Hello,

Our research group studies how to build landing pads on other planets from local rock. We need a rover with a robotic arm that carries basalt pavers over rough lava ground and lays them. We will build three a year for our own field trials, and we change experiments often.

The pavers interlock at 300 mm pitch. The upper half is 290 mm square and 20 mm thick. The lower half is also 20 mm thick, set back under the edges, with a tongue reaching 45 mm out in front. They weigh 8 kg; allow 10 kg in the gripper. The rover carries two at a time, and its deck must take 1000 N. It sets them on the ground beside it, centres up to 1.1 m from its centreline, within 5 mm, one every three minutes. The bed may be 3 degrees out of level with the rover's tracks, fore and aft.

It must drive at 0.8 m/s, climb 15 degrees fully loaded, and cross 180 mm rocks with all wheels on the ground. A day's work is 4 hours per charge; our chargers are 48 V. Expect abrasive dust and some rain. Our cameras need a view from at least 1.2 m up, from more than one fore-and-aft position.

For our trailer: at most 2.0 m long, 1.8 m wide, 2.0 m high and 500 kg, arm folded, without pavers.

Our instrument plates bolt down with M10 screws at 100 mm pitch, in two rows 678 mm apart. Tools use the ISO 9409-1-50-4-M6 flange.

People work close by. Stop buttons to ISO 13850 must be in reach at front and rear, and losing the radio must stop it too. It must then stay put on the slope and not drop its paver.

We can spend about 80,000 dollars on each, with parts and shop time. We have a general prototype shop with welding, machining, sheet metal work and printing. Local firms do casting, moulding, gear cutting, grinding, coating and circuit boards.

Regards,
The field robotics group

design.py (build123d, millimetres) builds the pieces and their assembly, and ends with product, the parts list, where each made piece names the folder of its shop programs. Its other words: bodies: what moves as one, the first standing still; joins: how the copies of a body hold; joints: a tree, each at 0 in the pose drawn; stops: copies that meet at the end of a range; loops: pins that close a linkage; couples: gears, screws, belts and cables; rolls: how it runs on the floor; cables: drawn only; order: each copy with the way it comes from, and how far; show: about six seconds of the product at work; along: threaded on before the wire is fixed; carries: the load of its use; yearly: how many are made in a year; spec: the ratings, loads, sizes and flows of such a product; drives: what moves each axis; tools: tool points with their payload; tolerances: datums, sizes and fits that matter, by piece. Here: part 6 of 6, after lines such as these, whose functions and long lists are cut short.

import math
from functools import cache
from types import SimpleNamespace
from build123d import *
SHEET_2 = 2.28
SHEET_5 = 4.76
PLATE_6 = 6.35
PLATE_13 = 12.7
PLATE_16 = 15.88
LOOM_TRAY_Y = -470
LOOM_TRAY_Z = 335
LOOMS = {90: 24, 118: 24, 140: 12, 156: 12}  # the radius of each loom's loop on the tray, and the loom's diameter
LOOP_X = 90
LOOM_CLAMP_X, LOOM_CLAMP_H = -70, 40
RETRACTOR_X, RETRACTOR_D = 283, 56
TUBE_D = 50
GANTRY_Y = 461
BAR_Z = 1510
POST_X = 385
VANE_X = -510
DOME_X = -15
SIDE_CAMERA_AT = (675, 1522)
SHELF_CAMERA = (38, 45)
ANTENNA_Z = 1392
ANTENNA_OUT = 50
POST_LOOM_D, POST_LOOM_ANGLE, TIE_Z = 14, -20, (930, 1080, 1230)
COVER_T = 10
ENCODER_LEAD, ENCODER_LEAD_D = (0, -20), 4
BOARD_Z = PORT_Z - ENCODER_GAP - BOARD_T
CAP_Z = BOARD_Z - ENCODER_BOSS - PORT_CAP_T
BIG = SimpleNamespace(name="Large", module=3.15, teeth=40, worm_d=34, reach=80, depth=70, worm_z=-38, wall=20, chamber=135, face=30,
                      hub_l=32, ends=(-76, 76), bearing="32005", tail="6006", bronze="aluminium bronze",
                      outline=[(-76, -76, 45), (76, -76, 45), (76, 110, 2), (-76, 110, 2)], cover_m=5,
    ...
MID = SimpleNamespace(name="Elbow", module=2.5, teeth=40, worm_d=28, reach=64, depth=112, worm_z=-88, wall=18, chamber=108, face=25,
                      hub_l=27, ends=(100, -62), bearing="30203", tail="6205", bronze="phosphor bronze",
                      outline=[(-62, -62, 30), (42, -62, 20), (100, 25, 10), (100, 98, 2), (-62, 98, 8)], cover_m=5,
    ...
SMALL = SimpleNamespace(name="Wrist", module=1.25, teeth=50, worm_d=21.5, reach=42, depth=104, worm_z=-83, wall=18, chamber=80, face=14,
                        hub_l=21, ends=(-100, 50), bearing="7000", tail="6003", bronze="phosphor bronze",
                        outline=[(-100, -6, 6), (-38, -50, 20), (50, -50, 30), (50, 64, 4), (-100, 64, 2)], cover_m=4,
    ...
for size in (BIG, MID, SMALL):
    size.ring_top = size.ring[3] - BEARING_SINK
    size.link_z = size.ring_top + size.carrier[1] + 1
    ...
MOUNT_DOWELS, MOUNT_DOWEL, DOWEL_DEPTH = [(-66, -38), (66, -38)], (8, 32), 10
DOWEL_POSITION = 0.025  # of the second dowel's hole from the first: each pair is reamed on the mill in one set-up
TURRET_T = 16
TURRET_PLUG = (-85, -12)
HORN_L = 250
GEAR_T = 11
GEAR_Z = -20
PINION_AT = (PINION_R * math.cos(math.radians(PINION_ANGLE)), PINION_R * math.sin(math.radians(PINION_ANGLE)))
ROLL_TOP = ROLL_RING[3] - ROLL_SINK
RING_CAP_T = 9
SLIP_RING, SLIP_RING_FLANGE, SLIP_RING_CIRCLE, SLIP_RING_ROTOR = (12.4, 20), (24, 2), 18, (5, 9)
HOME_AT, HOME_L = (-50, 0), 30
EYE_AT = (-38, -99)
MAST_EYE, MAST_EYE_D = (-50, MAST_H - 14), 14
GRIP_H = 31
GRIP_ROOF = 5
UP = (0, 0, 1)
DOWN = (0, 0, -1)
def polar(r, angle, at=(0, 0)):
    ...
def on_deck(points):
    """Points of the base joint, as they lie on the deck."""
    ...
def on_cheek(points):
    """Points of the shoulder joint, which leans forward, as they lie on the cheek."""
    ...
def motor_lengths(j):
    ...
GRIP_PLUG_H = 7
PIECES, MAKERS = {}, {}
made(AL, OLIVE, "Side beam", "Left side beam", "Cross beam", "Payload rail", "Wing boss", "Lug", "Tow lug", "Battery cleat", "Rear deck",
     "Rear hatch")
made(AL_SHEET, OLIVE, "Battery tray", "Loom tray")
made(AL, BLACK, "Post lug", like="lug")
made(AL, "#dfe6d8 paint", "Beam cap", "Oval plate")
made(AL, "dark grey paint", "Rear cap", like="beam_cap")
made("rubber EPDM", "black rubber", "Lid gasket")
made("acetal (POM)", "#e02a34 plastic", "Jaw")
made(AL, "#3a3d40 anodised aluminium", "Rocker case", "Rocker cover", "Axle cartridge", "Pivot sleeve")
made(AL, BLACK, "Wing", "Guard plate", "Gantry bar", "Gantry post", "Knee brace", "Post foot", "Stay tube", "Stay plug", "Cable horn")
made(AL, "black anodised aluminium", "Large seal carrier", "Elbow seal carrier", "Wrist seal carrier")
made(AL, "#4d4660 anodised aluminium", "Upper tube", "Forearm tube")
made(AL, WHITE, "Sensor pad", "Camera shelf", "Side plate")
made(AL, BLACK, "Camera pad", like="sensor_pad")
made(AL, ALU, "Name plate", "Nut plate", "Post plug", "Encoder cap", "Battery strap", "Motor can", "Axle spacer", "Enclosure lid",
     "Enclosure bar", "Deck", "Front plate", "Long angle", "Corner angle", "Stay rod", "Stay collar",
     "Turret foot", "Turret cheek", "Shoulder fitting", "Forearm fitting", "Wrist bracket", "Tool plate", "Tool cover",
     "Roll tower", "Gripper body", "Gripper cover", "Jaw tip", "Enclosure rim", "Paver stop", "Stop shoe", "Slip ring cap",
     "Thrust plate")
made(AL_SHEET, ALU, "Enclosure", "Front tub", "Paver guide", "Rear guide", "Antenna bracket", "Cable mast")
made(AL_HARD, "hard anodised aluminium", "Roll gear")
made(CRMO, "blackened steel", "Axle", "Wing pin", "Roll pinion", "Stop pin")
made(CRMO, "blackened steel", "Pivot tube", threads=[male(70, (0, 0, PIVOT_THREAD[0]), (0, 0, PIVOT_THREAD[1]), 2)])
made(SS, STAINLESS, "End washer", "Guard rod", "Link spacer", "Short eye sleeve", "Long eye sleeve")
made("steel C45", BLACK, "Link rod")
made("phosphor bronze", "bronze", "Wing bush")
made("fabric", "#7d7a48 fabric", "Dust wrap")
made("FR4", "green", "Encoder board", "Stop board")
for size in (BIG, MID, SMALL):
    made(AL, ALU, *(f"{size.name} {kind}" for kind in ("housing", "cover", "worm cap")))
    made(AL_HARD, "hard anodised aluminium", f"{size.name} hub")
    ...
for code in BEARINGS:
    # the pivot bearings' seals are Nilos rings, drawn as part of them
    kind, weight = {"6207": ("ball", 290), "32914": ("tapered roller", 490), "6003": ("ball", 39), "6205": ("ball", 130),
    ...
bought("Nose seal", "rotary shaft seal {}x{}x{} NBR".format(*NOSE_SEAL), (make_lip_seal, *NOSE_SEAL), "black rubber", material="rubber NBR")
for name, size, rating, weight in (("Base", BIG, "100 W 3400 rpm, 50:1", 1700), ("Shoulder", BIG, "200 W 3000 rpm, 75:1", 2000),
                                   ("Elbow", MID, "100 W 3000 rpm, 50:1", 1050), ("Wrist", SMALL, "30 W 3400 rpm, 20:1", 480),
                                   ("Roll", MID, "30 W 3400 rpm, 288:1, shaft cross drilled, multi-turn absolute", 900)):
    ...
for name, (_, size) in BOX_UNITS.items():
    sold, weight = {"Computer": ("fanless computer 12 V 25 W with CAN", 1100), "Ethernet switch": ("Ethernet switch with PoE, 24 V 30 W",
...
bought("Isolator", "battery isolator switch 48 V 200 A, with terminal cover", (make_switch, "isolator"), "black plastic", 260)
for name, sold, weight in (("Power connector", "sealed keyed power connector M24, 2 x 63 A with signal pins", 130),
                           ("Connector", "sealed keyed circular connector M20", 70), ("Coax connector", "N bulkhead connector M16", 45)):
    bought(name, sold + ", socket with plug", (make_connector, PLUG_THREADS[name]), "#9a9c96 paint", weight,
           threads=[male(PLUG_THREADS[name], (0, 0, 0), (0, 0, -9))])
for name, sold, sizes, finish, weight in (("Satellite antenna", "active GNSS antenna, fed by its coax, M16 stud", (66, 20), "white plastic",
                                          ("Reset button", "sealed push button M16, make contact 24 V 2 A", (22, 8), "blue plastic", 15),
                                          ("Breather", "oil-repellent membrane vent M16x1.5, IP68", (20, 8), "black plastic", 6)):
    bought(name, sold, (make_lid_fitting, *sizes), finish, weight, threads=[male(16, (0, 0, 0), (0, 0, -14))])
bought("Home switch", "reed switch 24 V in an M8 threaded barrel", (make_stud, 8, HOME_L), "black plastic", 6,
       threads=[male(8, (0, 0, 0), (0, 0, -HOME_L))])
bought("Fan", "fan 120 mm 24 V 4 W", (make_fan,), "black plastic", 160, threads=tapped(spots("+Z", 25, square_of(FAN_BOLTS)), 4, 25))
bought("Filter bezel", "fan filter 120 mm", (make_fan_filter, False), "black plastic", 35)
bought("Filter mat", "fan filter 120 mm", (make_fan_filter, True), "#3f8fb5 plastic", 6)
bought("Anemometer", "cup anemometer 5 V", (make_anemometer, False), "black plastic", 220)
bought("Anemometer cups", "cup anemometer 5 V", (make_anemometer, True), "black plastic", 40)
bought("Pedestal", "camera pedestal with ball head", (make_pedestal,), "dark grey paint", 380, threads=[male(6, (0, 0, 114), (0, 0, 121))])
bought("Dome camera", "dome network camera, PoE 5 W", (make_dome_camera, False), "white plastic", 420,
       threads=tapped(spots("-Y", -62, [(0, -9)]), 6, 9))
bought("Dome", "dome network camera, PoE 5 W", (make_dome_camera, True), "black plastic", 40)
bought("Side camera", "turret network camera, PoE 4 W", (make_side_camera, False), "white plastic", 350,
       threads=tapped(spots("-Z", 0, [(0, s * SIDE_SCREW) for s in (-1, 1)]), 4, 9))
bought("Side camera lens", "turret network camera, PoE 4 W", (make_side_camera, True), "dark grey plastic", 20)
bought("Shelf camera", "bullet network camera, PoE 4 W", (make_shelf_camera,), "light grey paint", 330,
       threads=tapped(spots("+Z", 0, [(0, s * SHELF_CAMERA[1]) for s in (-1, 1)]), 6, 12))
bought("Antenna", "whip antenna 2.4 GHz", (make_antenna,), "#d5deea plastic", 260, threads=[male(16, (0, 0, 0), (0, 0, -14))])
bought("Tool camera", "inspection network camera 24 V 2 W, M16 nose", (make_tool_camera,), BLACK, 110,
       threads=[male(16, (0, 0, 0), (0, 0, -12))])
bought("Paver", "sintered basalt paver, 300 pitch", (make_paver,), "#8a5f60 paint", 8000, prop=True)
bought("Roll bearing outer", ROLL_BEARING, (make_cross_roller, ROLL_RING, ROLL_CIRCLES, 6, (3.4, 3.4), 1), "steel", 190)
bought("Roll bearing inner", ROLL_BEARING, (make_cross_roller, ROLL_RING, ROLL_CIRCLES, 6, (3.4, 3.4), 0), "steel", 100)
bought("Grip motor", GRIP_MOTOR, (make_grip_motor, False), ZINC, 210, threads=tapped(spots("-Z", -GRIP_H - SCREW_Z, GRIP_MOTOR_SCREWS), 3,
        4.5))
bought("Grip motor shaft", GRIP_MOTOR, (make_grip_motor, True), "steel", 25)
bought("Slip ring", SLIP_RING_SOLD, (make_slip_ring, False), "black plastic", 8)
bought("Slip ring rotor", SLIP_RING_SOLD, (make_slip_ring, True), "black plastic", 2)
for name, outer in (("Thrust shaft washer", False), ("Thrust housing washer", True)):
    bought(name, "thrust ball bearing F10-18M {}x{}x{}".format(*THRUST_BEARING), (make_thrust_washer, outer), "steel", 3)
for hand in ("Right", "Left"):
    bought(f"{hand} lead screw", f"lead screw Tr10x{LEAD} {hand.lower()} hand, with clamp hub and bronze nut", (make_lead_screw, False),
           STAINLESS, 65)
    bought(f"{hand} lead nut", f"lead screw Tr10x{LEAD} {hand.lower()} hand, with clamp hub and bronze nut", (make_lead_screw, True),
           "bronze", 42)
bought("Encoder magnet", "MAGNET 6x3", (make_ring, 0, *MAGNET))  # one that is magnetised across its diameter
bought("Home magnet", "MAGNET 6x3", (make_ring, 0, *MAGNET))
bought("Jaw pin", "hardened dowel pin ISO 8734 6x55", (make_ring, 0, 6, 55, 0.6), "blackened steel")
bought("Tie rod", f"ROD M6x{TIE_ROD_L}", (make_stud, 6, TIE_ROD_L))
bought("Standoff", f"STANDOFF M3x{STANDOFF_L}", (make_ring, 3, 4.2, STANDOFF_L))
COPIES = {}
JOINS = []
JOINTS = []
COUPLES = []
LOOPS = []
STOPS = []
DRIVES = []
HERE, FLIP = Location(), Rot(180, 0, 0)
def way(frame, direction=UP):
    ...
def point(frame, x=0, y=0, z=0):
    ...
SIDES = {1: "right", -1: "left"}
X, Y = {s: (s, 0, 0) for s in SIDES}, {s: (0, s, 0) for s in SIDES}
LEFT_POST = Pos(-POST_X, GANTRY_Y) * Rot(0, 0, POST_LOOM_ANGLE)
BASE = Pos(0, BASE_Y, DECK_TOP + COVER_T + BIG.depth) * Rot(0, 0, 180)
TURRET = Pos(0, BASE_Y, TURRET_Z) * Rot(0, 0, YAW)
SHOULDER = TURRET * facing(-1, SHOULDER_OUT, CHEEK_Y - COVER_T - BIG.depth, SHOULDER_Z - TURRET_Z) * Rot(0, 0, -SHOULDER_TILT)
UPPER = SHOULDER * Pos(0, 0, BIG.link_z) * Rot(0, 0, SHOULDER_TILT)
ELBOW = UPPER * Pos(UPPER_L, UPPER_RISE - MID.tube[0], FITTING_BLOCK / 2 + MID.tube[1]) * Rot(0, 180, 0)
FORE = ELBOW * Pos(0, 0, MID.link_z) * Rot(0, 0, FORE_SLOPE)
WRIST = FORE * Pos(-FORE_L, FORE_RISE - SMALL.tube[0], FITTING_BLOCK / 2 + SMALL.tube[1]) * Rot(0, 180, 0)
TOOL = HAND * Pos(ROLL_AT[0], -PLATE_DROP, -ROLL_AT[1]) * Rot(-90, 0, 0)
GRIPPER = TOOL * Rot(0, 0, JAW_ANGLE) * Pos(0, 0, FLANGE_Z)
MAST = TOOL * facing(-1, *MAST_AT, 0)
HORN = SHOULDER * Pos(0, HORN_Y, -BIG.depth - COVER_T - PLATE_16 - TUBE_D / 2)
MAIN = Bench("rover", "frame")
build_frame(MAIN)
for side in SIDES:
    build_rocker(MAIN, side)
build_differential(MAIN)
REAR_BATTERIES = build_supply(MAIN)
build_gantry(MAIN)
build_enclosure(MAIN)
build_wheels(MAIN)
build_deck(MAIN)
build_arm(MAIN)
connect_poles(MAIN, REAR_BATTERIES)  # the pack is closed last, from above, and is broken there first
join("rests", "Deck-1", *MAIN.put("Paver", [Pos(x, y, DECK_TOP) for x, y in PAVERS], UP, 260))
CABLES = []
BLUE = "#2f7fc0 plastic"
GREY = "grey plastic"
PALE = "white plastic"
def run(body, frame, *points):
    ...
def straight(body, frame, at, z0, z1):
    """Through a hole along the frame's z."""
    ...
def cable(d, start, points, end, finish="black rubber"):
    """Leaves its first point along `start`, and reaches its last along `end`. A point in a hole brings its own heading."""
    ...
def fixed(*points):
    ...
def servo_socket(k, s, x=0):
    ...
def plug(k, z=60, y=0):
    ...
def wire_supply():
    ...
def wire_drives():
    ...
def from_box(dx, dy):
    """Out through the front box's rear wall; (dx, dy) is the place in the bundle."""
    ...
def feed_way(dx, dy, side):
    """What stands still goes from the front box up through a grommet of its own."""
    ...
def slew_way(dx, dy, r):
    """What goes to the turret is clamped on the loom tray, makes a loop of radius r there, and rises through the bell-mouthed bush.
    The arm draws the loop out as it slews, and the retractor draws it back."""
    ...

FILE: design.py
def wire_arm():
    def from_servo(k):
        x, y, z = servo_socket(k, -1)
        return fixed((x, y, z), (x - 40 - 40 * k, y + 42, z + 56 + 7 * k))

    def motor_end(axis, j, body):
        frame = COPIES[f"{axis} brake-1"][1]
        return run(body, frame, (0, 0, sum(motor_lengths(j)))), way(frame, DOWN)

    def encoder_end(frame, j, body):
        return straight(body, frame, ENCODER_LEAD, CAP_Z - j.depth - 4, BOARD_Z - j.depth), way(frame)

    cable(14, UP, fixed(servo_socket(0, 1, -7), (-135, -772, 468), (-185, -795, 478), (-222, -760, 462)) + feed_way(-22, -14, -7)
          + fixed((-290, -375, 625), (-305, -290, 675), (-300, -150, 700), (-215, -10, 815), plug(8)), DOWN)
    z = LOOM_TRAY_Z + SHEET_2 + LOOM_CLAMP_H / 2
    cable(2, X[-1], fixed((RETRACTOR_X - RETRACTOR_D / 2, LOOM_TRAY_Y, z + 15), (LOOP_X + min(LOOMS), LOOM_TRAY_Y, z + 13)), X[-1], PALE)
    end, heading = motor_end("Base", BIG, "frame")
    cable(9, UP, from_servo(0) + feed_way(-4, -28, 8) + fixed((-280, -412, 590), (-345, -375, 605), (-365, -305, 585)) + end, heading)
    end, heading = encoder_end(BASE, BIG, "frame")
    cable(ENCODER_LEAD_D, UP, from_servo(0) + from_box(24, 20) + fixed((-150, -480, 430), (-90, -330, 440), (-20, -200, 455)) + end,
          heading, GREY)
    end, heading = motor_end("Shoulder", BIG, "turret")
    cable(12, UP, from_servo(1) + slew_way(12, -22, 140) + fixed((-240, -345, 660))
          + run("turret", HERE, (-320, -235, 810), (-315, -185, 925), (-255, -175, 960)) + end, heading)
    cable(12, UP, from_servo(1) + slew_way(26, -6, 156) + fixed((-215, -325, 640))
          + run("turret", HERE, (-260, -235, 725), (-230, -205, 805), (-150, -198, 825))
          + run("turret", TURRET, (*TURRET_PLUG, TURRET_T + 60)), DOWN)
    end, heading = encoder_end(SHOULDER, BIG, "turret")
    cable(ENCODER_LEAD_D, DOWN, run("turret", TURRET, (*TURRET_PLUG, TURRET_T - 9), (-95, 12, -18), (-85, 60, -5), (-10, 105, 45),
                                    (35, 96, 78)) + end, heading, GREY)
    # two sleeved looms loop over the turret and fan out on the upper arm
    along, first, second = way(UPPER, X[1]), run("upper arm", UPPER, (300, 46, -9)), run("upper arm", UPPER, (300, 18, 0))
    cable(24, (-0.6, 0.3, 1), from_servo(3) + slew_way(-14, 12, 90) + fixed((-262, -305, 655)) + run("turret", HERE, (-345, -165, 800),
            (-335, -125, 935), (-255, -112, 1005), (-160, -108, 1025), (-70, -107, 985), (30, -107, 915), (150, -125, 845),
            (235, -200, 805)) + first, along)
    cable(24, (-0.6, 0.3, 1), from_servo(2) + slew_way(11, 14, 118) + fixed((-235, -290, 650)) + run("turret", HERE, (-305, -140, 775),
            (-312, -97, 885), (-245, -92, 948)) + run("turret", HORN, (-HORN_L - 10, 0, 0), (-10, 0, 0))
          + run("turret", HERE, (185, -135, 785), (250, -215, 765)) + second, along)
    end, heading = motor_end("Elbow", MID, "upper arm")
    cable(8, along, second + run("upper arm", UPPER, (345, 6, 18), (390, 8, 62), (435, 38, 86)) + end, heading)
    end, heading = encoder_end(ELBOW, MID, "upper arm")
    cable(ENCODER_LEAD_D, along, second + run("upper arm", UPPER, (400, 10, 18), (600, 10, 40), (650, -10, 110), (705, -12, 158),
                                              (748, -27, 166)) + end, heading)
    onward, third = way(FORE, X[-1]), run("forearm", FORE, (-330, 78, 73))
    cable(12, along, first + run("upper arm", UPPER, (480, 46, -6), (580, 44, -16), (655, 25, -62), (700, -20, -120))
          + run("forearm", FORE, (0, -30, 112), (-90, 30, 105), (-200, 75, 78)) + third, onward)
    end, heading = motor_end("Wrist", SMALL, "forearm")
    cable(6, onward, third + end, heading)
    end, heading = encoder_end(WRIST, SMALL, "forearm")
    cable(ENCODER_LEAD_D, onward, third + run("forearm", FORE, (-480, 66, 70), (-600, 50, 115), (-670, 42, 148), (-712, 37, 158)) + end,
          heading)
    # the tool's leads curl round the wrist's axis in one sleeve, so that pitching only winds the curl
    fourth, across = run("wrist", TOOL, (45, 12, 68)), way(TOOL, X[-1])
    cable(9, onward, third + run("forearm", FORE, (-430, 57, 62), (-520, 48, 35), (-600, 60, -2), (-670, 90, -38), (-728, 104, -52))
          + run("wrist", TOOL, (80, 13, 92)) + fourth, across)
    cable(6, across, fourth + run("wrist", TOOL, (14, 0, 95), (30, -12, 160), (50, -16, 228),
                                  (PINION_AT[0], PINION_AT[1] + MID.motor_d / 2 - 3, 250)), way(TOOL, Y[-1]))
    ring = ROLL_TOP + RING_CAP_T
    cable(5, across, fourth + run("wrist", TOOL, (14, 3, 64), (0, 0, ring + SLIP_RING[1])), DOWN)
    # below the slip ring the lead turns with the gripper; its coil lets the gripper down far enough to unplug it
    coil = [(*run("gripper", GRIPPER, (*polar(8.5, 60 * k), 18 - 1.4 * k))[0], way(GRIPPER, (*polar(1, 60 * k + 90), -0.16))) for k in range(1, 8)]
    cable(1.8, DOWN, run("gripper", TOOL, (0, 0, ring - SLIP_RING_ROTOR[1])) + run("gripper", GRIPPER, (0.5, -4.5, 27), (7, 0, 19.5)) + coil
          + run("gripper", GRIPPER, (-5, 2, GRIP_PLUG_H - GRIP_ROOF)), way(GRIPPER, (0, -1, -0.8)), GREY)
    cable(3, across, fourth + run("wrist", TOOL, (-5, 16, 66), (-40, 6, 52), (*HOME_AT, GEAR_Z + GEAR_T + 1 + HOME_L)), DOWN)
    cable(4, across, fourth + run("wrist", TOOL, (-10, 12, 90), (-75, 10, 168), (-107, -8, 170)) + straight("wrist", MAST, MAST_EYE, -2,
            SHEET_5 + 2) + run("wrist", TOOL, (-95, -82, 157), (-58, -96, 162), (*EYE_AT, 118)), DOWN, PALE)


def wire_gantry():
    y, x = GANTRY_Y - 14, POST_X - 34

    def up_left(dx, dy, at):
        """Through the ties on the left post."""
        return (fixed((-250 + dx, 330 + dy, 755), (-x + dx + 12, y + dy - 16, 800))
                + [(*p, UP) for p in run("frame", LEFT_POST, *((*at, z) for z in TIE_Z))])

    fork = (-x + 35, y - 22, 1360)
    cable(POST_LOOM_D, UP, fixed(plug(1), (-200, 240, 810)) + up_left(4, 0, ((TUBE_D + POST_LOOM_D) / 2, 0)) + fixed(fork), (1, 0, 1),
          "dark grey plastic")
    for s in SIDES:
        cable(6, (1, 0, 1), fixed(fork, (-200, y - 60, 1410 + 6 * s), (s * SHELF_CAMERA[0] - 40, GANTRY_Y - 105 - 6 * s, 1432),
                                  (s * SHELF_CAMERA[0], GANTRY_Y - 65, BAR_Z - TUBE_D / 2 - PLATE_6 - 42)), Y[1])
    cable(6, (1, 0, 1), fixed(fork, (-255, y - 18, 1420), (-245, GANTRY_Y + 20, 1455), (-240, GANTRY_Y + 45, 1520),
                              (-120, GANTRY_Y + 70, 1620), (DOME_X - 20, GANTRY_Y + 60, 1700), (DOME_X, GANTRY_Y + 13, 1716)), Y[-1])
    cable(5, UP, fixed(plug(2), (-150, 245, 805)) + up_left(2, 16, (26.5, 8)) + fixed((-x - 8, GANTRY_Y + 26, 1320),
            (-POST_X, GANTRY_Y + 42, 1480), (VANE_X + 95, GANTRY_Y + 20, 1566), (VANE_X + 19, GANTRY_Y, 1565)), X[-1])
    cable(6, UP, fixed(plug(7), (255, 230, 800), (310, 350, 770), (x - 2, y - 12, 860), (x + 2, y - 6, 1000), (x + 4, y - 4, 1250),
                       (x + 6, y - 26, 1340), (x - 22, y - 24, 1420), (POST_X, y - 24, 1474), (480, y - 22, 1455), (560, y - 24, 1390),
                       (635, y - 30, 1402),
                       (SIDE_CAMERA_AT[0], GANTRY_Y - 45, BAR_Z - 50)), UP, BLUE)
    cable(6, UP, fixed(plug(3), (-45, 230, 815), (150, 300, 790), (320, 330, 900), (POST_X - 16, 345, 1150), (POST_X - 14, 368, 1300),
                       (POST_X, GANTRY_Y - TUBE_D / 2 - ANTENNA_OUT, ANTENNA_Z - 9)), UP, GREY)


wire_supply()
wire_drives()
wire_arm()
wire_gantry()


def dowel_pair(seat, holes, z):
    """Datums are the face that seats and the first dowel's hole; the second hole is held to them."""
    first, second = ([round(x, 3), round(y, 3), z] for x, y in holes)
    return {"datums": [[round(v, 3) for v in seat], first], "features": [{"at": second, "position": DOWEL_POSITION}]}


MOUNT_SEAT = (0, 90)  # a point on the face by which a large joint is bolted down
TOLERANCES = {"Large housing": dowel_pair((*MOUNT_SEAT, -BIG.depth), MOUNT_DOWELS, DOWEL_DEPTH / 2 - BIG.depth),
              "Large cover": dowel_pair((*MOUNT_SEAT, 0), MOUNT_DOWELS, -COVER_T / 2),
              "Deck": dowel_pair((*on_deck([MOUNT_SEAT])[0], PLATE_13), on_deck(MOUNT_DOWELS), PLATE_13 / 2),
              "Turret cheek": dowel_pair((*on_cheek([MOUNT_SEAT])[0], PLATE_16), on_cheek(MOUNT_DOWELS), PLATE_16 / 2)}


@cache
def shape(piece):
    maker, *sizes = MAKERS[piece]
    return maker(*sizes)


def copies(piece):
    return [place * shape(piece) for kind, place, _ in COPIES.values() if kind == piece]


if __name__ == "__main__":
    assembly = Compound(children=[
        *copies("Cross beam"),  # Cross beam
        *copies("Wing boss"),  # Wing boss
        *copies("Tow lug"),  # Tow lug
        *copies("Side beam"),  # Side beam
        *copies("Payload rail"),  # Payload rail
        *copies("Lug"),  # Lug
        *copies("Left side beam"),  # Left side beam
        *copies("Battery tray"),  # Battery tray
        *copies("Loom tray"),  # Loom tray
        *copies("Battery cleat"),  # Battery cleat
        *copies("Loom clamp"),  # Loom clamp
        *copies("Button screw M6x50"),  # Button screw M6x50
        *copies("Lock nut M6"),  # Lock nut M6
        *copies("Retractor"),  # Retractor
        *copies("Button screw M5x10"),  # Button screw M5x10
        *copies("Pivot sleeve"),  # Pivot sleeve
        *copies("Bearing 32914 inner"),  # Bearing 32914 inner
        *copies("Bearing 32914 outer"),  # Bearing 32914 outer
        *copies("Cap screw M6x20"),  # Cap screw M6x20
        *copies("Nut plate"),  # Nut plate
        *copies("Beam cap"),  # Beam cap
        *copies("Rear cap"),  # Rear cap
        *copies("Name plate"),  # Name plate
        *copies("Oval plate"),  # Oval plate
        *copies("Button screw M3x8"),  # Button screw M3x8
        *copies("Button screw M4x8"),  # Button screw M4x8
        *copies("Button screw M5x8"),  # Button screw M5x8
        *copies("Buffer"),  # Buffer
        *copies("Link spacer"),  # Link spacer
        *copies("Shackle"),  # Shackle
        *copies("Bolt M12x75"),  # Bolt M12x75
        *copies("Lock nut M12"),  # Lock nut M12
        *copies("Rear hatch"),  # Rear hatch
        *copies("Button screw M6x10"),  # Button screw M6x10
        *copies("Rocker case"),  # Rocker case
        *copies("O-ring 92"),  # O-ring 92
        *copies("O-ring 100"),  # O-ring 100
        *copies("Axle cartridge"),  # Axle cartridge
        *copies("Bearing 6207 inner"),  # Bearing 6207 inner
        *copies("Bearing 6207 outer"),  # Bearing 6207 outer
        *copies("Axle seal"),  # Axle seal
        *copies("Axle spacer"),  # Axle spacer
        *copies("Cap screw M8x25"),  # Cap screw M8x25
        *copies("Axle"),  # Axle
        *copies("Bolt M12x35"),  # Bolt M12x35
        *copies("Axle sprocket"),  # Axle sprocket
        *copies("End washer"),  # End washer
        *copies("Bolt M12x25"),  # Bolt M12x25
        *copies("Reducer case"),  # Reducer case
        *copies("Reducer output"),  # Reducer output
        *copies("Reducer input"),  # Reducer input
        *copies("Cap screw M6x60 10.9"),  # Cap screw M6x60 10.9
        *copies("Traction stator"),  # Traction stator
        *copies("Traction rotor"),  # Traction rotor
        *copies("Cap screw M8x20"),  # Cap screw M8x20
        *copies("Brake"),  # Brake
        *copies("Brake disc"),  # Brake disc
        *copies("Cap screw M5x55"),  # Cap screw M5x55
        *copies("Motor encoder"),  # Motor encoder
        *copies("Cap screw M3x10"),  # Cap screw M3x10
        *copies("Motor can"),  # Motor can
        *copies("Can grommet"),  # Can grommet
        *copies("Button screw M4x10"),  # Button screw M4x10
        *copies("Release screw"),  # Release screw
        *copies("Traction controller"),  # Traction controller
        *copies("Cap screw M6x16"),  # Cap screw M6x16
        *copies("Oil plug"),  # Oil plug
        *copies("Breather"),  # Breather
        *copies("Guard stud"),  # Guard stud
        *copies("Guard rod"),  # Guard rod
        *copies("Guard plate"),  # Guard plate
        *copies("Button screw M8x16"),  # Button screw M8x16
        *copies("Supply plug"),  # Supply plug
        *copies("Motor plug"),  # Motor plug
        *copies("Dowel 8x20"),  # Dowel 8x20
        *copies("Drive sprocket"),  # Drive sprocket
        *copies("Cap screw M8x55 10.9"),  # Cap screw M8x55 10.9
        *copies("Chain"),  # Chain
        *copies("Stop pin"),  # Stop pin
        *copies("Sealing washer"),  # Sealing washer
        *copies("Cap screw M8x30"),  # Cap screw M8x30
        *copies("Rocker cover"),  # Rocker cover
        *copies("O-ring 25"),  # O-ring 25
        *copies("Pivot tube"),  # Pivot tube
        *copies("Cap screw M8x25 10.9"),  # Cap screw M8x25 10.9
        *copies("Cap screw M6x25"),  # Cap screw M6x25
        *copies("Stop shoe"),  # Stop shoe
        *copies("Button screw M6x30"),  # Button screw M6x30
        *copies("Locknut"),  # Locknut
        *copies("Wing"),  # Wing
        *copies("Wing bush"),  # Wing bush
        *copies("Grease nipple"),  # Grease nipple
        *copies("Wing pin"),  # Wing pin
        *copies("Washer M12"),  # Washer M12
        *copies("Link rod"),  # Link rod
        *copies("Wide rod end"),  # Wide rod end
        *copies("Wide rod end ball"),  # Wide rod end ball
        *copies("Thin nut M12"),  # Thin nut M12
        *copies("Bolt M12x70 10.9"),  # Bolt M12x70 10.9
        *copies("Bolt M12x75 10.9"),  # Bolt M12x75 10.9
        *copies("Long eye sleeve"),  # Long eye sleeve
        *copies("Short eye sleeve"),  # Short eye sleeve
        *copies("Trim actuator"),  # Trim actuator
        *copies("Trim ram"),  # Trim ram
        *copies("Bolt M12x90 10.9"),  # Bolt M12x90 10.9
        *copies("Tie rod"),  # Tie rod
        *copies("Battery"),  # Battery
        *copies("Battery strap"),  # Battery strap
        *copies("Rod cap"),  # Rod cap
        *copies("Cable lug"),  # Cable lug
        *copies("Bolt M6x12"),  # Bolt M6x12
        *copies("Pole boot"),  # Pole boot
        *copies("Rear deck"),  # Rear deck
        *copies("Washer M10"),  # Washer M10
        *copies("Button screw M10x25"),  # Button screw M10x25
        *copies("Isolator"),  # Isolator
        *copies("Cap screw M5x10"),  # Cap screw M5x10
        *copies("Lead clip"),  # Lead clip
        *copies("Stop box"),  # Stop box
        *copies("Stop mushroom"),  # Stop mushroom
        *copies("Gantry bar"),  # Gantry bar
        *copies("Gantry post"),  # Gantry post
        *copies("Knee brace"),  # Knee brace
        *copies("Post lug"),  # Post lug
        *copies("Post foot"),  # Post foot
        *copies("Cap screw M8x35"),  # Cap screw M8x35
        *copies("Post plug"),  # Post plug
        *copies("Tube plug"),  # Tube plug
        *copies("Bolt M12x85"),  # Bolt M12x85
        *copies("Stay tube"),  # Stay tube
        *copies("Stay plug"),  # Stay plug
        *copies("Stay collar"),  # Stay collar
        *copies("Stay rod"),  # Stay rod
        *copies("Cap screw M6x30"),  # Cap screw M6x30
        *copies("Rod end"),  # Rod end
        *copies("Rod end ball"),  # Rod end ball
        *copies("Bolt M12x40"),  # Bolt M12x40
        *copies("Cable tie"),  # Cable tie
        *copies("Sensor pad"),  # Sensor pad
        *copies("U-bolt"),  # U-bolt
        *copies("Anemometer"),  # Anemometer
        *copies("Anemometer cups"),  # Anemometer cups
        *copies("Camera pad"),  # Camera pad
        *copies("Pedestal"),  # Pedestal
        *copies("Dome camera"),  # Dome camera
        *copies("Dome"),  # Dome
        *copies("Camera shelf"),  # Camera shelf
        *copies("Shelf camera"),  # Shelf camera
        *copies("Button screw M6x16"),  # Button screw M6x16
        *copies("Side plate"),  # Side plate
        *copies("Side camera"),  # Side camera
        *copies("Side camera lens"),  # Side camera lens
        *copies("Button screw M4x12"),  # Button screw M4x12
        *copies("Antenna bracket"),  # Antenna bracket
        *copies("Antenna"),  # Antenna
        *copies("Thin nut M16x1.5"),  # Thin nut M16x1.5
        *copies("Enclosure bar"),  # Enclosure bar
        *copies("Button screw M10x20"),  # Button screw M10x20
        *copies("Enclosure"),  # Enclosure
        *copies("Enclosure rim"),  # Enclosure rim
        *copies("Standoff"),  # Standoff
        *copies("Cable gland"),  # Cable gland
        *copies("Stop board"),  # Stop board
        *copies("Computer"),  # Computer
        *copies("Ethernet switch"),  # Ethernet switch
        *copies("Radio"),  # Radio
        *copies("Tilt and position unit"),  # Tilt and position unit
        *copies("Converter 24 V"),  # Converter 24 V
        *copies("Converter 12 V"),  # Converter 12 V
        *copies("Converter 5 V"),  # Converter 5 V
        *copies("Contactor"),  # Contactor
        *copies("Main fuse"),  # Main fuse
        *copies("Branch fuses"),  # Branch fuses
        *copies("Second contactor"),  # Second contactor
        *copies("Safety relay"),  # Safety relay
        *copies("Shunt regulator"),  # Shunt regulator
        *copies("Dust wrap"),  # Dust wrap
        *copies("Lid gasket"),  # Lid gasket
        *copies("Enclosure lid"),  # Enclosure lid
        *copies("Power connector"),  # Power connector
        *copies("Connector"),  # Connector
        *copies("Coax connector"),  # Coax connector
        *copies("Satellite antenna"),  # Satellite antenna
        *copies("Reset button"),  # Reset button
        *copies("Wing screw"),  # Wing screw
        *copies("Tyre"),  # Tyre
        *copies("Rim"),  # Rim
        *copies("Deck"),  # Deck
        *copies("Loom bush"),  # Loom bush
        *copies("Feed grommet"),  # Feed grommet
        *copies("Paver stop"),  # Paver stop
        *copies("Button screw M6x25"),  # Button screw M6x25
        *copies("Large housing"),  # Large housing
        *copies("Large bearing outer"),  # Large bearing outer
        *copies("Large bearing inner"),  # Large bearing inner
        *copies("Large seal carrier"),  # Large seal carrier
        *copies("Large seal"),  # Large seal
        *copies("Cap screw M8x45"),  # Cap screw M8x45
        *copies("Large hub"),  # Large hub
        *copies("Dowel 8x24"),  # Dowel 8x24
        *copies("Large worm wheel"),  # Large worm wheel
        *copies("Large shim"),  # Large shim
        *copies("Bearing 6006 inner"),  # Bearing 6006 inner
        *copies("Bearing 6006 outer"),  # Bearing 6006 outer
        *copies("Encoder magnet"),  # Encoder magnet
        *copies("Large worm"),  # Large worm
        *copies("Bearing 32005 inner"),  # Bearing 32005 inner
        *copies("Bearing 32005 outer"),  # Bearing 32005 outer
        *copies("Large worm cap"),  # Large worm cap
        *copies("Cap screw M5x16"),  # Cap screw M5x16
        *copies("Worm plug"),  # Worm plug
        *copies("Base gearhead"),  # Base gearhead
        *copies("Base motor flange"),  # Base motor flange
        *copies("Base motor"),  # Base motor
        *copies("Base brake"),  # Base brake
        *copies("Base motor shaft"),  # Base motor shaft
        *copies("Key 5x5x32"),  # Key 5x5x32
        *copies("Dowel 8x32"),  # Dowel 8x32
        *copies("Large cover"),  # Large cover
        *copies("Nose seal"),  # Nose seal
        *copies("Encoder cap"),  # Encoder cap
        *copies("Cap grommet"),  # Cap grommet
        *copies("Encoder board"),  # Encoder board
        *copies("Cap screw M2.5x6"),  # Cap screw M2.5x6
        *copies("Button screw M3x20"),  # Button screw M3x20
        *copies("Cap screw M8x40"),  # Cap screw M8x40
        *copies("Front tub"),  # Front tub
        *copies("Loom grommet"),  # Loom grommet
        *copies("Servo drive"),  # Servo drive
        *copies("Long angle"),  # Long angle
        *copies("Corner angle"),  # Corner angle
        *copies("Button screw M6x10 black"),  # Button screw M6x10 black
        *copies("Cap screw M6x12"),  # Cap screw M6x12
        *copies("Front plate"),  # Front plate
        *copies("Fan"),  # Fan
        *copies("Filter bezel"),  # Filter bezel
        *copies("Filter mat"),  # Filter mat
        *copies("Cap screw M4x20"),  # Cap screw M4x20
        *copies("Button screw M6x12 black"),  # Button screw M6x12 black
        *copies("Paver guide"),  # Paver guide
        *copies("Rear guide"),  # Rear guide
        *copies("Turret foot"),  # Turret foot
        *copies("Turret cheek"),  # Turret cheek
        *copies("Dowel 6x24"),  # Dowel 6x24
        *copies("Diamond pin 8x10"),  # Diamond pin 8x10
        *copies("Cable horn"),  # Cable horn
        *copies("Long U-bolt"),  # Long U-bolt
        *copies("Horn bush"),  # Horn bush
        *copies("Shoulder gearhead"),  # Shoulder gearhead
        *copies("Shoulder motor flange"),  # Shoulder motor flange
        *copies("Shoulder motor"),  # Shoulder motor
        *copies("Shoulder brake"),  # Shoulder brake
        *copies("Shoulder motor shaft"),  # Shoulder motor shaft
        *copies("Elbow housing"),  # Elbow housing
        *copies("Elbow bearing outer"),  # Elbow bearing outer
        *copies("Elbow bearing inner"),  # Elbow bearing inner
        *copies("Elbow seal carrier"),  # Elbow seal carrier
        *copies("Elbow seal"),  # Elbow seal
        *copies("Cap screw M6x40"),  # Cap screw M6x40
        *copies("Elbow hub"),  # Elbow hub
        *copies("Dowel 6x20"),  # Dowel 6x20
        *copies("Elbow worm wheel"),  # Elbow worm wheel
        *copies("Elbow shim"),  # Elbow shim
        *copies("Bearing 6205 inner"),  # Bearing 6205 inner
        *copies("Bearing 6205 outer"),  # Bearing 6205 outer
        *copies("Elbow worm"),  # Elbow worm
        *copies("Bearing 30203 inner"),  # Bearing 30203 inner
        *copies("Bearing 30203 outer"),  # Bearing 30203 outer
        *copies("Elbow worm cap"),  # Elbow worm cap
        *copies("Cap screw M4x12"),  # Cap screw M4x12
        *copies("Elbow gearhead"),  # Elbow gearhead
        *copies("Elbow motor"),  # Elbow motor
        *copies("Elbow brake"),  # Elbow brake
        *copies("Elbow motor shaft"),  # Elbow motor shaft
        *copies("Key 3x3x28"),  # Key 3x3x28
        *copies("Elbow cover"),  # Elbow cover
        *copies("Button screw M5x20"),  # Button screw M5x20
        *copies("Upper tube"),  # Upper tube
        *copies("Shoulder fitting"),  # Shoulder fitting
        *copies("Cap screw M5x70"),  # Cap screw M5x70
        *copies("Wrist housing"),  # Wrist housing
        *copies("Wrist bearing outer"),  # Wrist bearing outer
        *copies("Wrist bearing inner"),  # Wrist bearing inner
        *copies("Wrist seal carrier"),  # Wrist seal carrier
        *copies("Wrist seal"),  # Wrist seal
        *copies("Cap screw M4x30"),  # Cap screw M4x30
        *copies("Wrist hub"),  # Wrist hub
        *copies("Dowel 4x16"),  # Dowel 4x16
        *copies("Wrist worm wheel"),  # Wrist worm wheel
        *copies("Wrist shim"),  # Wrist shim
        *copies("Bearing 6003 inner"),  # Bearing 6003 inner
        *copies("Bearing 6003 outer"),  # Bearing 6003 outer
        *copies("Wrist worm"),  # Wrist worm
        *copies("Bearing 7000 inner"),  # Bearing 7000 inner
        *copies("Bearing 7000 outer"),  # Bearing 7000 outer
        *copies("Wrist worm cap"),  # Wrist worm cap
        *copies("Cap screw M3x12"),  # Cap screw M3x12
        *copies("Wrist gearhead"),  # Wrist gearhead
        *copies("Wrist motor"),  # Wrist motor
        *copies("Wrist brake"),  # Wrist brake
        *copies("Wrist motor shaft"),  # Wrist motor shaft
        *copies("Wrist cover"),  # Wrist cover
        *copies("Button screw M4x16"),  # Button screw M4x16
        *copies("Forearm tube"),  # Forearm tube
        *copies("Forearm fitting"),  # Forearm fitting
        *copies("Tool plate"),  # Tool plate
        *copies("Roll bearing outer"),  # Roll bearing outer
        *copies("Roll bearing inner"),  # Roll bearing inner
        *copies("Roll tower"),  # Roll tower
        *copies("Roll gearhead"),  # Roll gearhead
        *copies("Roll motor"),  # Roll motor
        *copies("Roll brake"),  # Roll brake
        *copies("Roll motor shaft"),  # Roll motor shaft
        *copies("Roll pinion"),  # Roll pinion
        *copies("Dowel 3x16"),  # Dowel 3x16
        *copies("Blanking plug"),  # Blanking plug
        *copies("Roll gear"),  # Roll gear
        *copies("Home magnet"),  # Home magnet
        *copies("Home switch"),  # Home switch
        *copies("Thin nut M8"),  # Thin nut M8
        *copies("Cap screw M3x20"),  # Cap screw M3x20
        *copies("Slip ring cap"),  # Slip ring cap
        *copies("Cap screw M3x25"),  # Cap screw M3x25
        *copies("Slip ring"),  # Slip ring
        *copies("Slip ring rotor"),  # Slip ring rotor
        *copies("Wrist bracket"),  # Wrist bracket
        *copies("Tool cover"),  # Tool cover
        *copies("Tool camera"),  # Tool camera
        *copies("Cable mast"),  # Cable mast
        *copies("Mast grommet"),  # Mast grommet
        *copies("Gripper body"),  # Gripper body
        *copies("Diamond pin 6x7"),  # Diamond pin 6x7
        *copies("Grip motor"),  # Grip motor
        *copies("Grip motor shaft"),  # Grip motor shaft
        *copies("Right lead screw"),  # Right lead screw
        *copies("Thrust shaft washer"),  # Thrust shaft washer
        *copies("Thrust housing washer"),  # Thrust housing washer
        *copies("Thrust plate"),  # Thrust plate
        *copies("Right lead nut"),  # Right lead nut
        *copies("Left lead screw"),  # Left lead screw
        *copies("Left lead nut"),  # Left lead nut
        *copies("Jaw"),  # Jaw
        *copies("Jaw tip"),  # Jaw tip
        *copies("Cap screw M5x35"),  # Cap screw M5x35
        *copies("Jaw pin"),  # Jaw pin
        *copies("Gripper cover"),  # Gripper cover
        *copies("Button screw M3x6"),  # Button screw M3x6
        *copies("Pole fuse"),  # Pole fuse
        *copies("Paver"),  # Paver
    ])

BODIES = {body: [name for name, (_, _, owner) in COPIES.items() if owner == body] for _, _, body in COPIES.values()}
product = {
    "name": "Paver-laying rover",
    "yearly": 3,
    "pieces": PIECES,
    "bodies": BODIES,
    "joins": JOINS,
    "joints": JOINTS,
    "stops": STOPS,
    "loops": LOOPS,
    "couples": COUPLES,
    "drives": DRIVES,
    "tolerances": TOLERANCES,
    "tools": [{"on": "Gripper body-1", "at": point(GRIPPER, z=-GRIP_H - 20), "payload_kg": 10}],
    "rolls": {"along": [0, -1, 0], "wheels": [[COPIES[f"Tyre-{k}"][2], f"Tyre-{k}"] for k in (1, 2, 3, 4)]},

    # Rails. 48 V, 75 Ah: four batteries in series, a 125 A fuse on the plus pole, isolator, main fuse block with its minus bar. Through
    #   its 100 A fuse and two contactors in series to the branch fuses, and from minus bar to minus bar: single cores of 25 mm2.
    #   From there a plus and a minus core to each lid connector: each traction controller (32 A rated, 45 A peak; 50 A fuse, 10 mm2),
    #   the six servo drives (20 A peak together; 25 A, 4 mm2) and the trim actuator (5 A; 10 A, 1.5 mm2).
    #   The shunt regulator lies across the branch fuses' bars, behind the contactors: it holds the bus under 58 V when motors feed back.
    #   Through its 10 A fuse: the converters, on two-core leads. Through its 20 A fuse: the charger's socket on the lid (2.5 mm2).
    # 24 V 8 A: Ethernet switch with its four PoE cameras, fan, tool camera; and, through two of the safety relay's contacts, the switched
    #   24 V (yellow, two channels, 3.5 A) that alone feeds every brake and every drive's STO input.
    # 12 V 6 A: computer, radio, stop board with the safety relay and both contactors' coils.
    # 5 V 3 A: tilt and position unit, which feeds the satellite antenna on the lid by its coax; the anemometer has its 5 V from the
    #   computer. Each drive feeds its own encoders, and switches its brake in that rail;
    #   the encoder boards answer over RS-422.
    # A cable with several cores, or a sleeve with several cables, is drawn as one
    # Traction motor, brake and encoder: the controller under the motor, by the 14 mm lead with a plug at each end and the motor's duct;
    #   supply, switched 24 V and CAN come by the 16 mm cable (2 x 10 mm2) over the pivot. It doesn't drive while its brake is released by hand.
    # Trim actuator, with its own driver and encoder: 8 mm cable, 48 V, switched 24 V and CAN.
    # Front box: 14 mm cable with 48 V (2 x 4 mm2), 24 V, switched 24 V, CAN, Ethernet and both stop channels, looped from drive to drive;
    #   the fan hangs on its 24 V.
    # Servo drive 1: base motor, brake and encoder (9 mm), base encoder board (4 mm).
    # Servo drive 2: shoulder motor, brake and encoder (12 mm), its encoder board by the turret's plug.
    # Servo drive 3: elbow motor, brake, encoder and encoder board, by the loom through the horn.
    # Servo drives 4, 5, 6: wrist pitch with its encoder board, tool roll with its home switch, and grip, by the loom over the horn,
    #   which goes on round the elbow and also carries the tool camera. The grip's motor and encoder are reached through the slip ring.
    # Gantry: the 14 mm loom up the left post to the dome and shelf cameras, a 5 mm lead to the anemometer, the blue lead to the side
    #   camera, grey coax to the antenna.
    # Stop: each of the three buttons breaks both channels of the safety relay (6 mm leads), which feeds each contactor's coil by a
    #   contact of its own and reads their mirror contacts back. The relay itself is fed through the radio's stop relay and the relay
    #   that the computer's heartbeat (5 V, 100 Hz) keeps closed. Once it has dropped, the drives lose their supply and the switched 24 V:
    #   STO takes their torque and all brakes close, whatever a rolling motor feeds back, until the reset button on the lid is pressed.
    "cables": CABLES,
    "order": MAIN.steps,
    "show": [{"move": {"grip": 14}, "seconds": 0.3},
             {"move": {"shoulder": 45, "elbow": 15, "wrist pitch": -30, "roll": 300}, "seconds": 1},
             {"move": {"base": -48.6, "tool roll": -45.5, "shoulder": 97, "elbow": 94.5, "wrist pitch": -2.5}, "seconds": 1.1},
             {"move": {"shoulder": 75.1, "elbow": 99.6, "wrist pitch": 24.5}, "seconds": 0.5},
             {"move": {"shoulder": 68.8, "wrist pitch": 30.8}, "seconds": 0.2},
             {"move": {"grip": -10}, "seconds": 0.3},
             {"move": {"shoulder": 75.1, "wrist pitch": 24.5}, "seconds": 0.2},
             {"move": {"shoulder": 97, "elbow": 94.5, "wrist pitch": -2.5}, "seconds": 0.5},
             {"move": {"base": 0, "shoulder": 45, "elbow": 15, "wrist pitch": -30, "tool roll": -180}, "seconds": 1.2},
             {"move": {"shoulder": 0, "elbow": 0, "wrist pitch": 0}, "seconds": 1}],
    "carries": [{"on": ["Deck-1"], "newtons": 1000}],
    "spec": {"grams": 414000, "volts": 48},
}
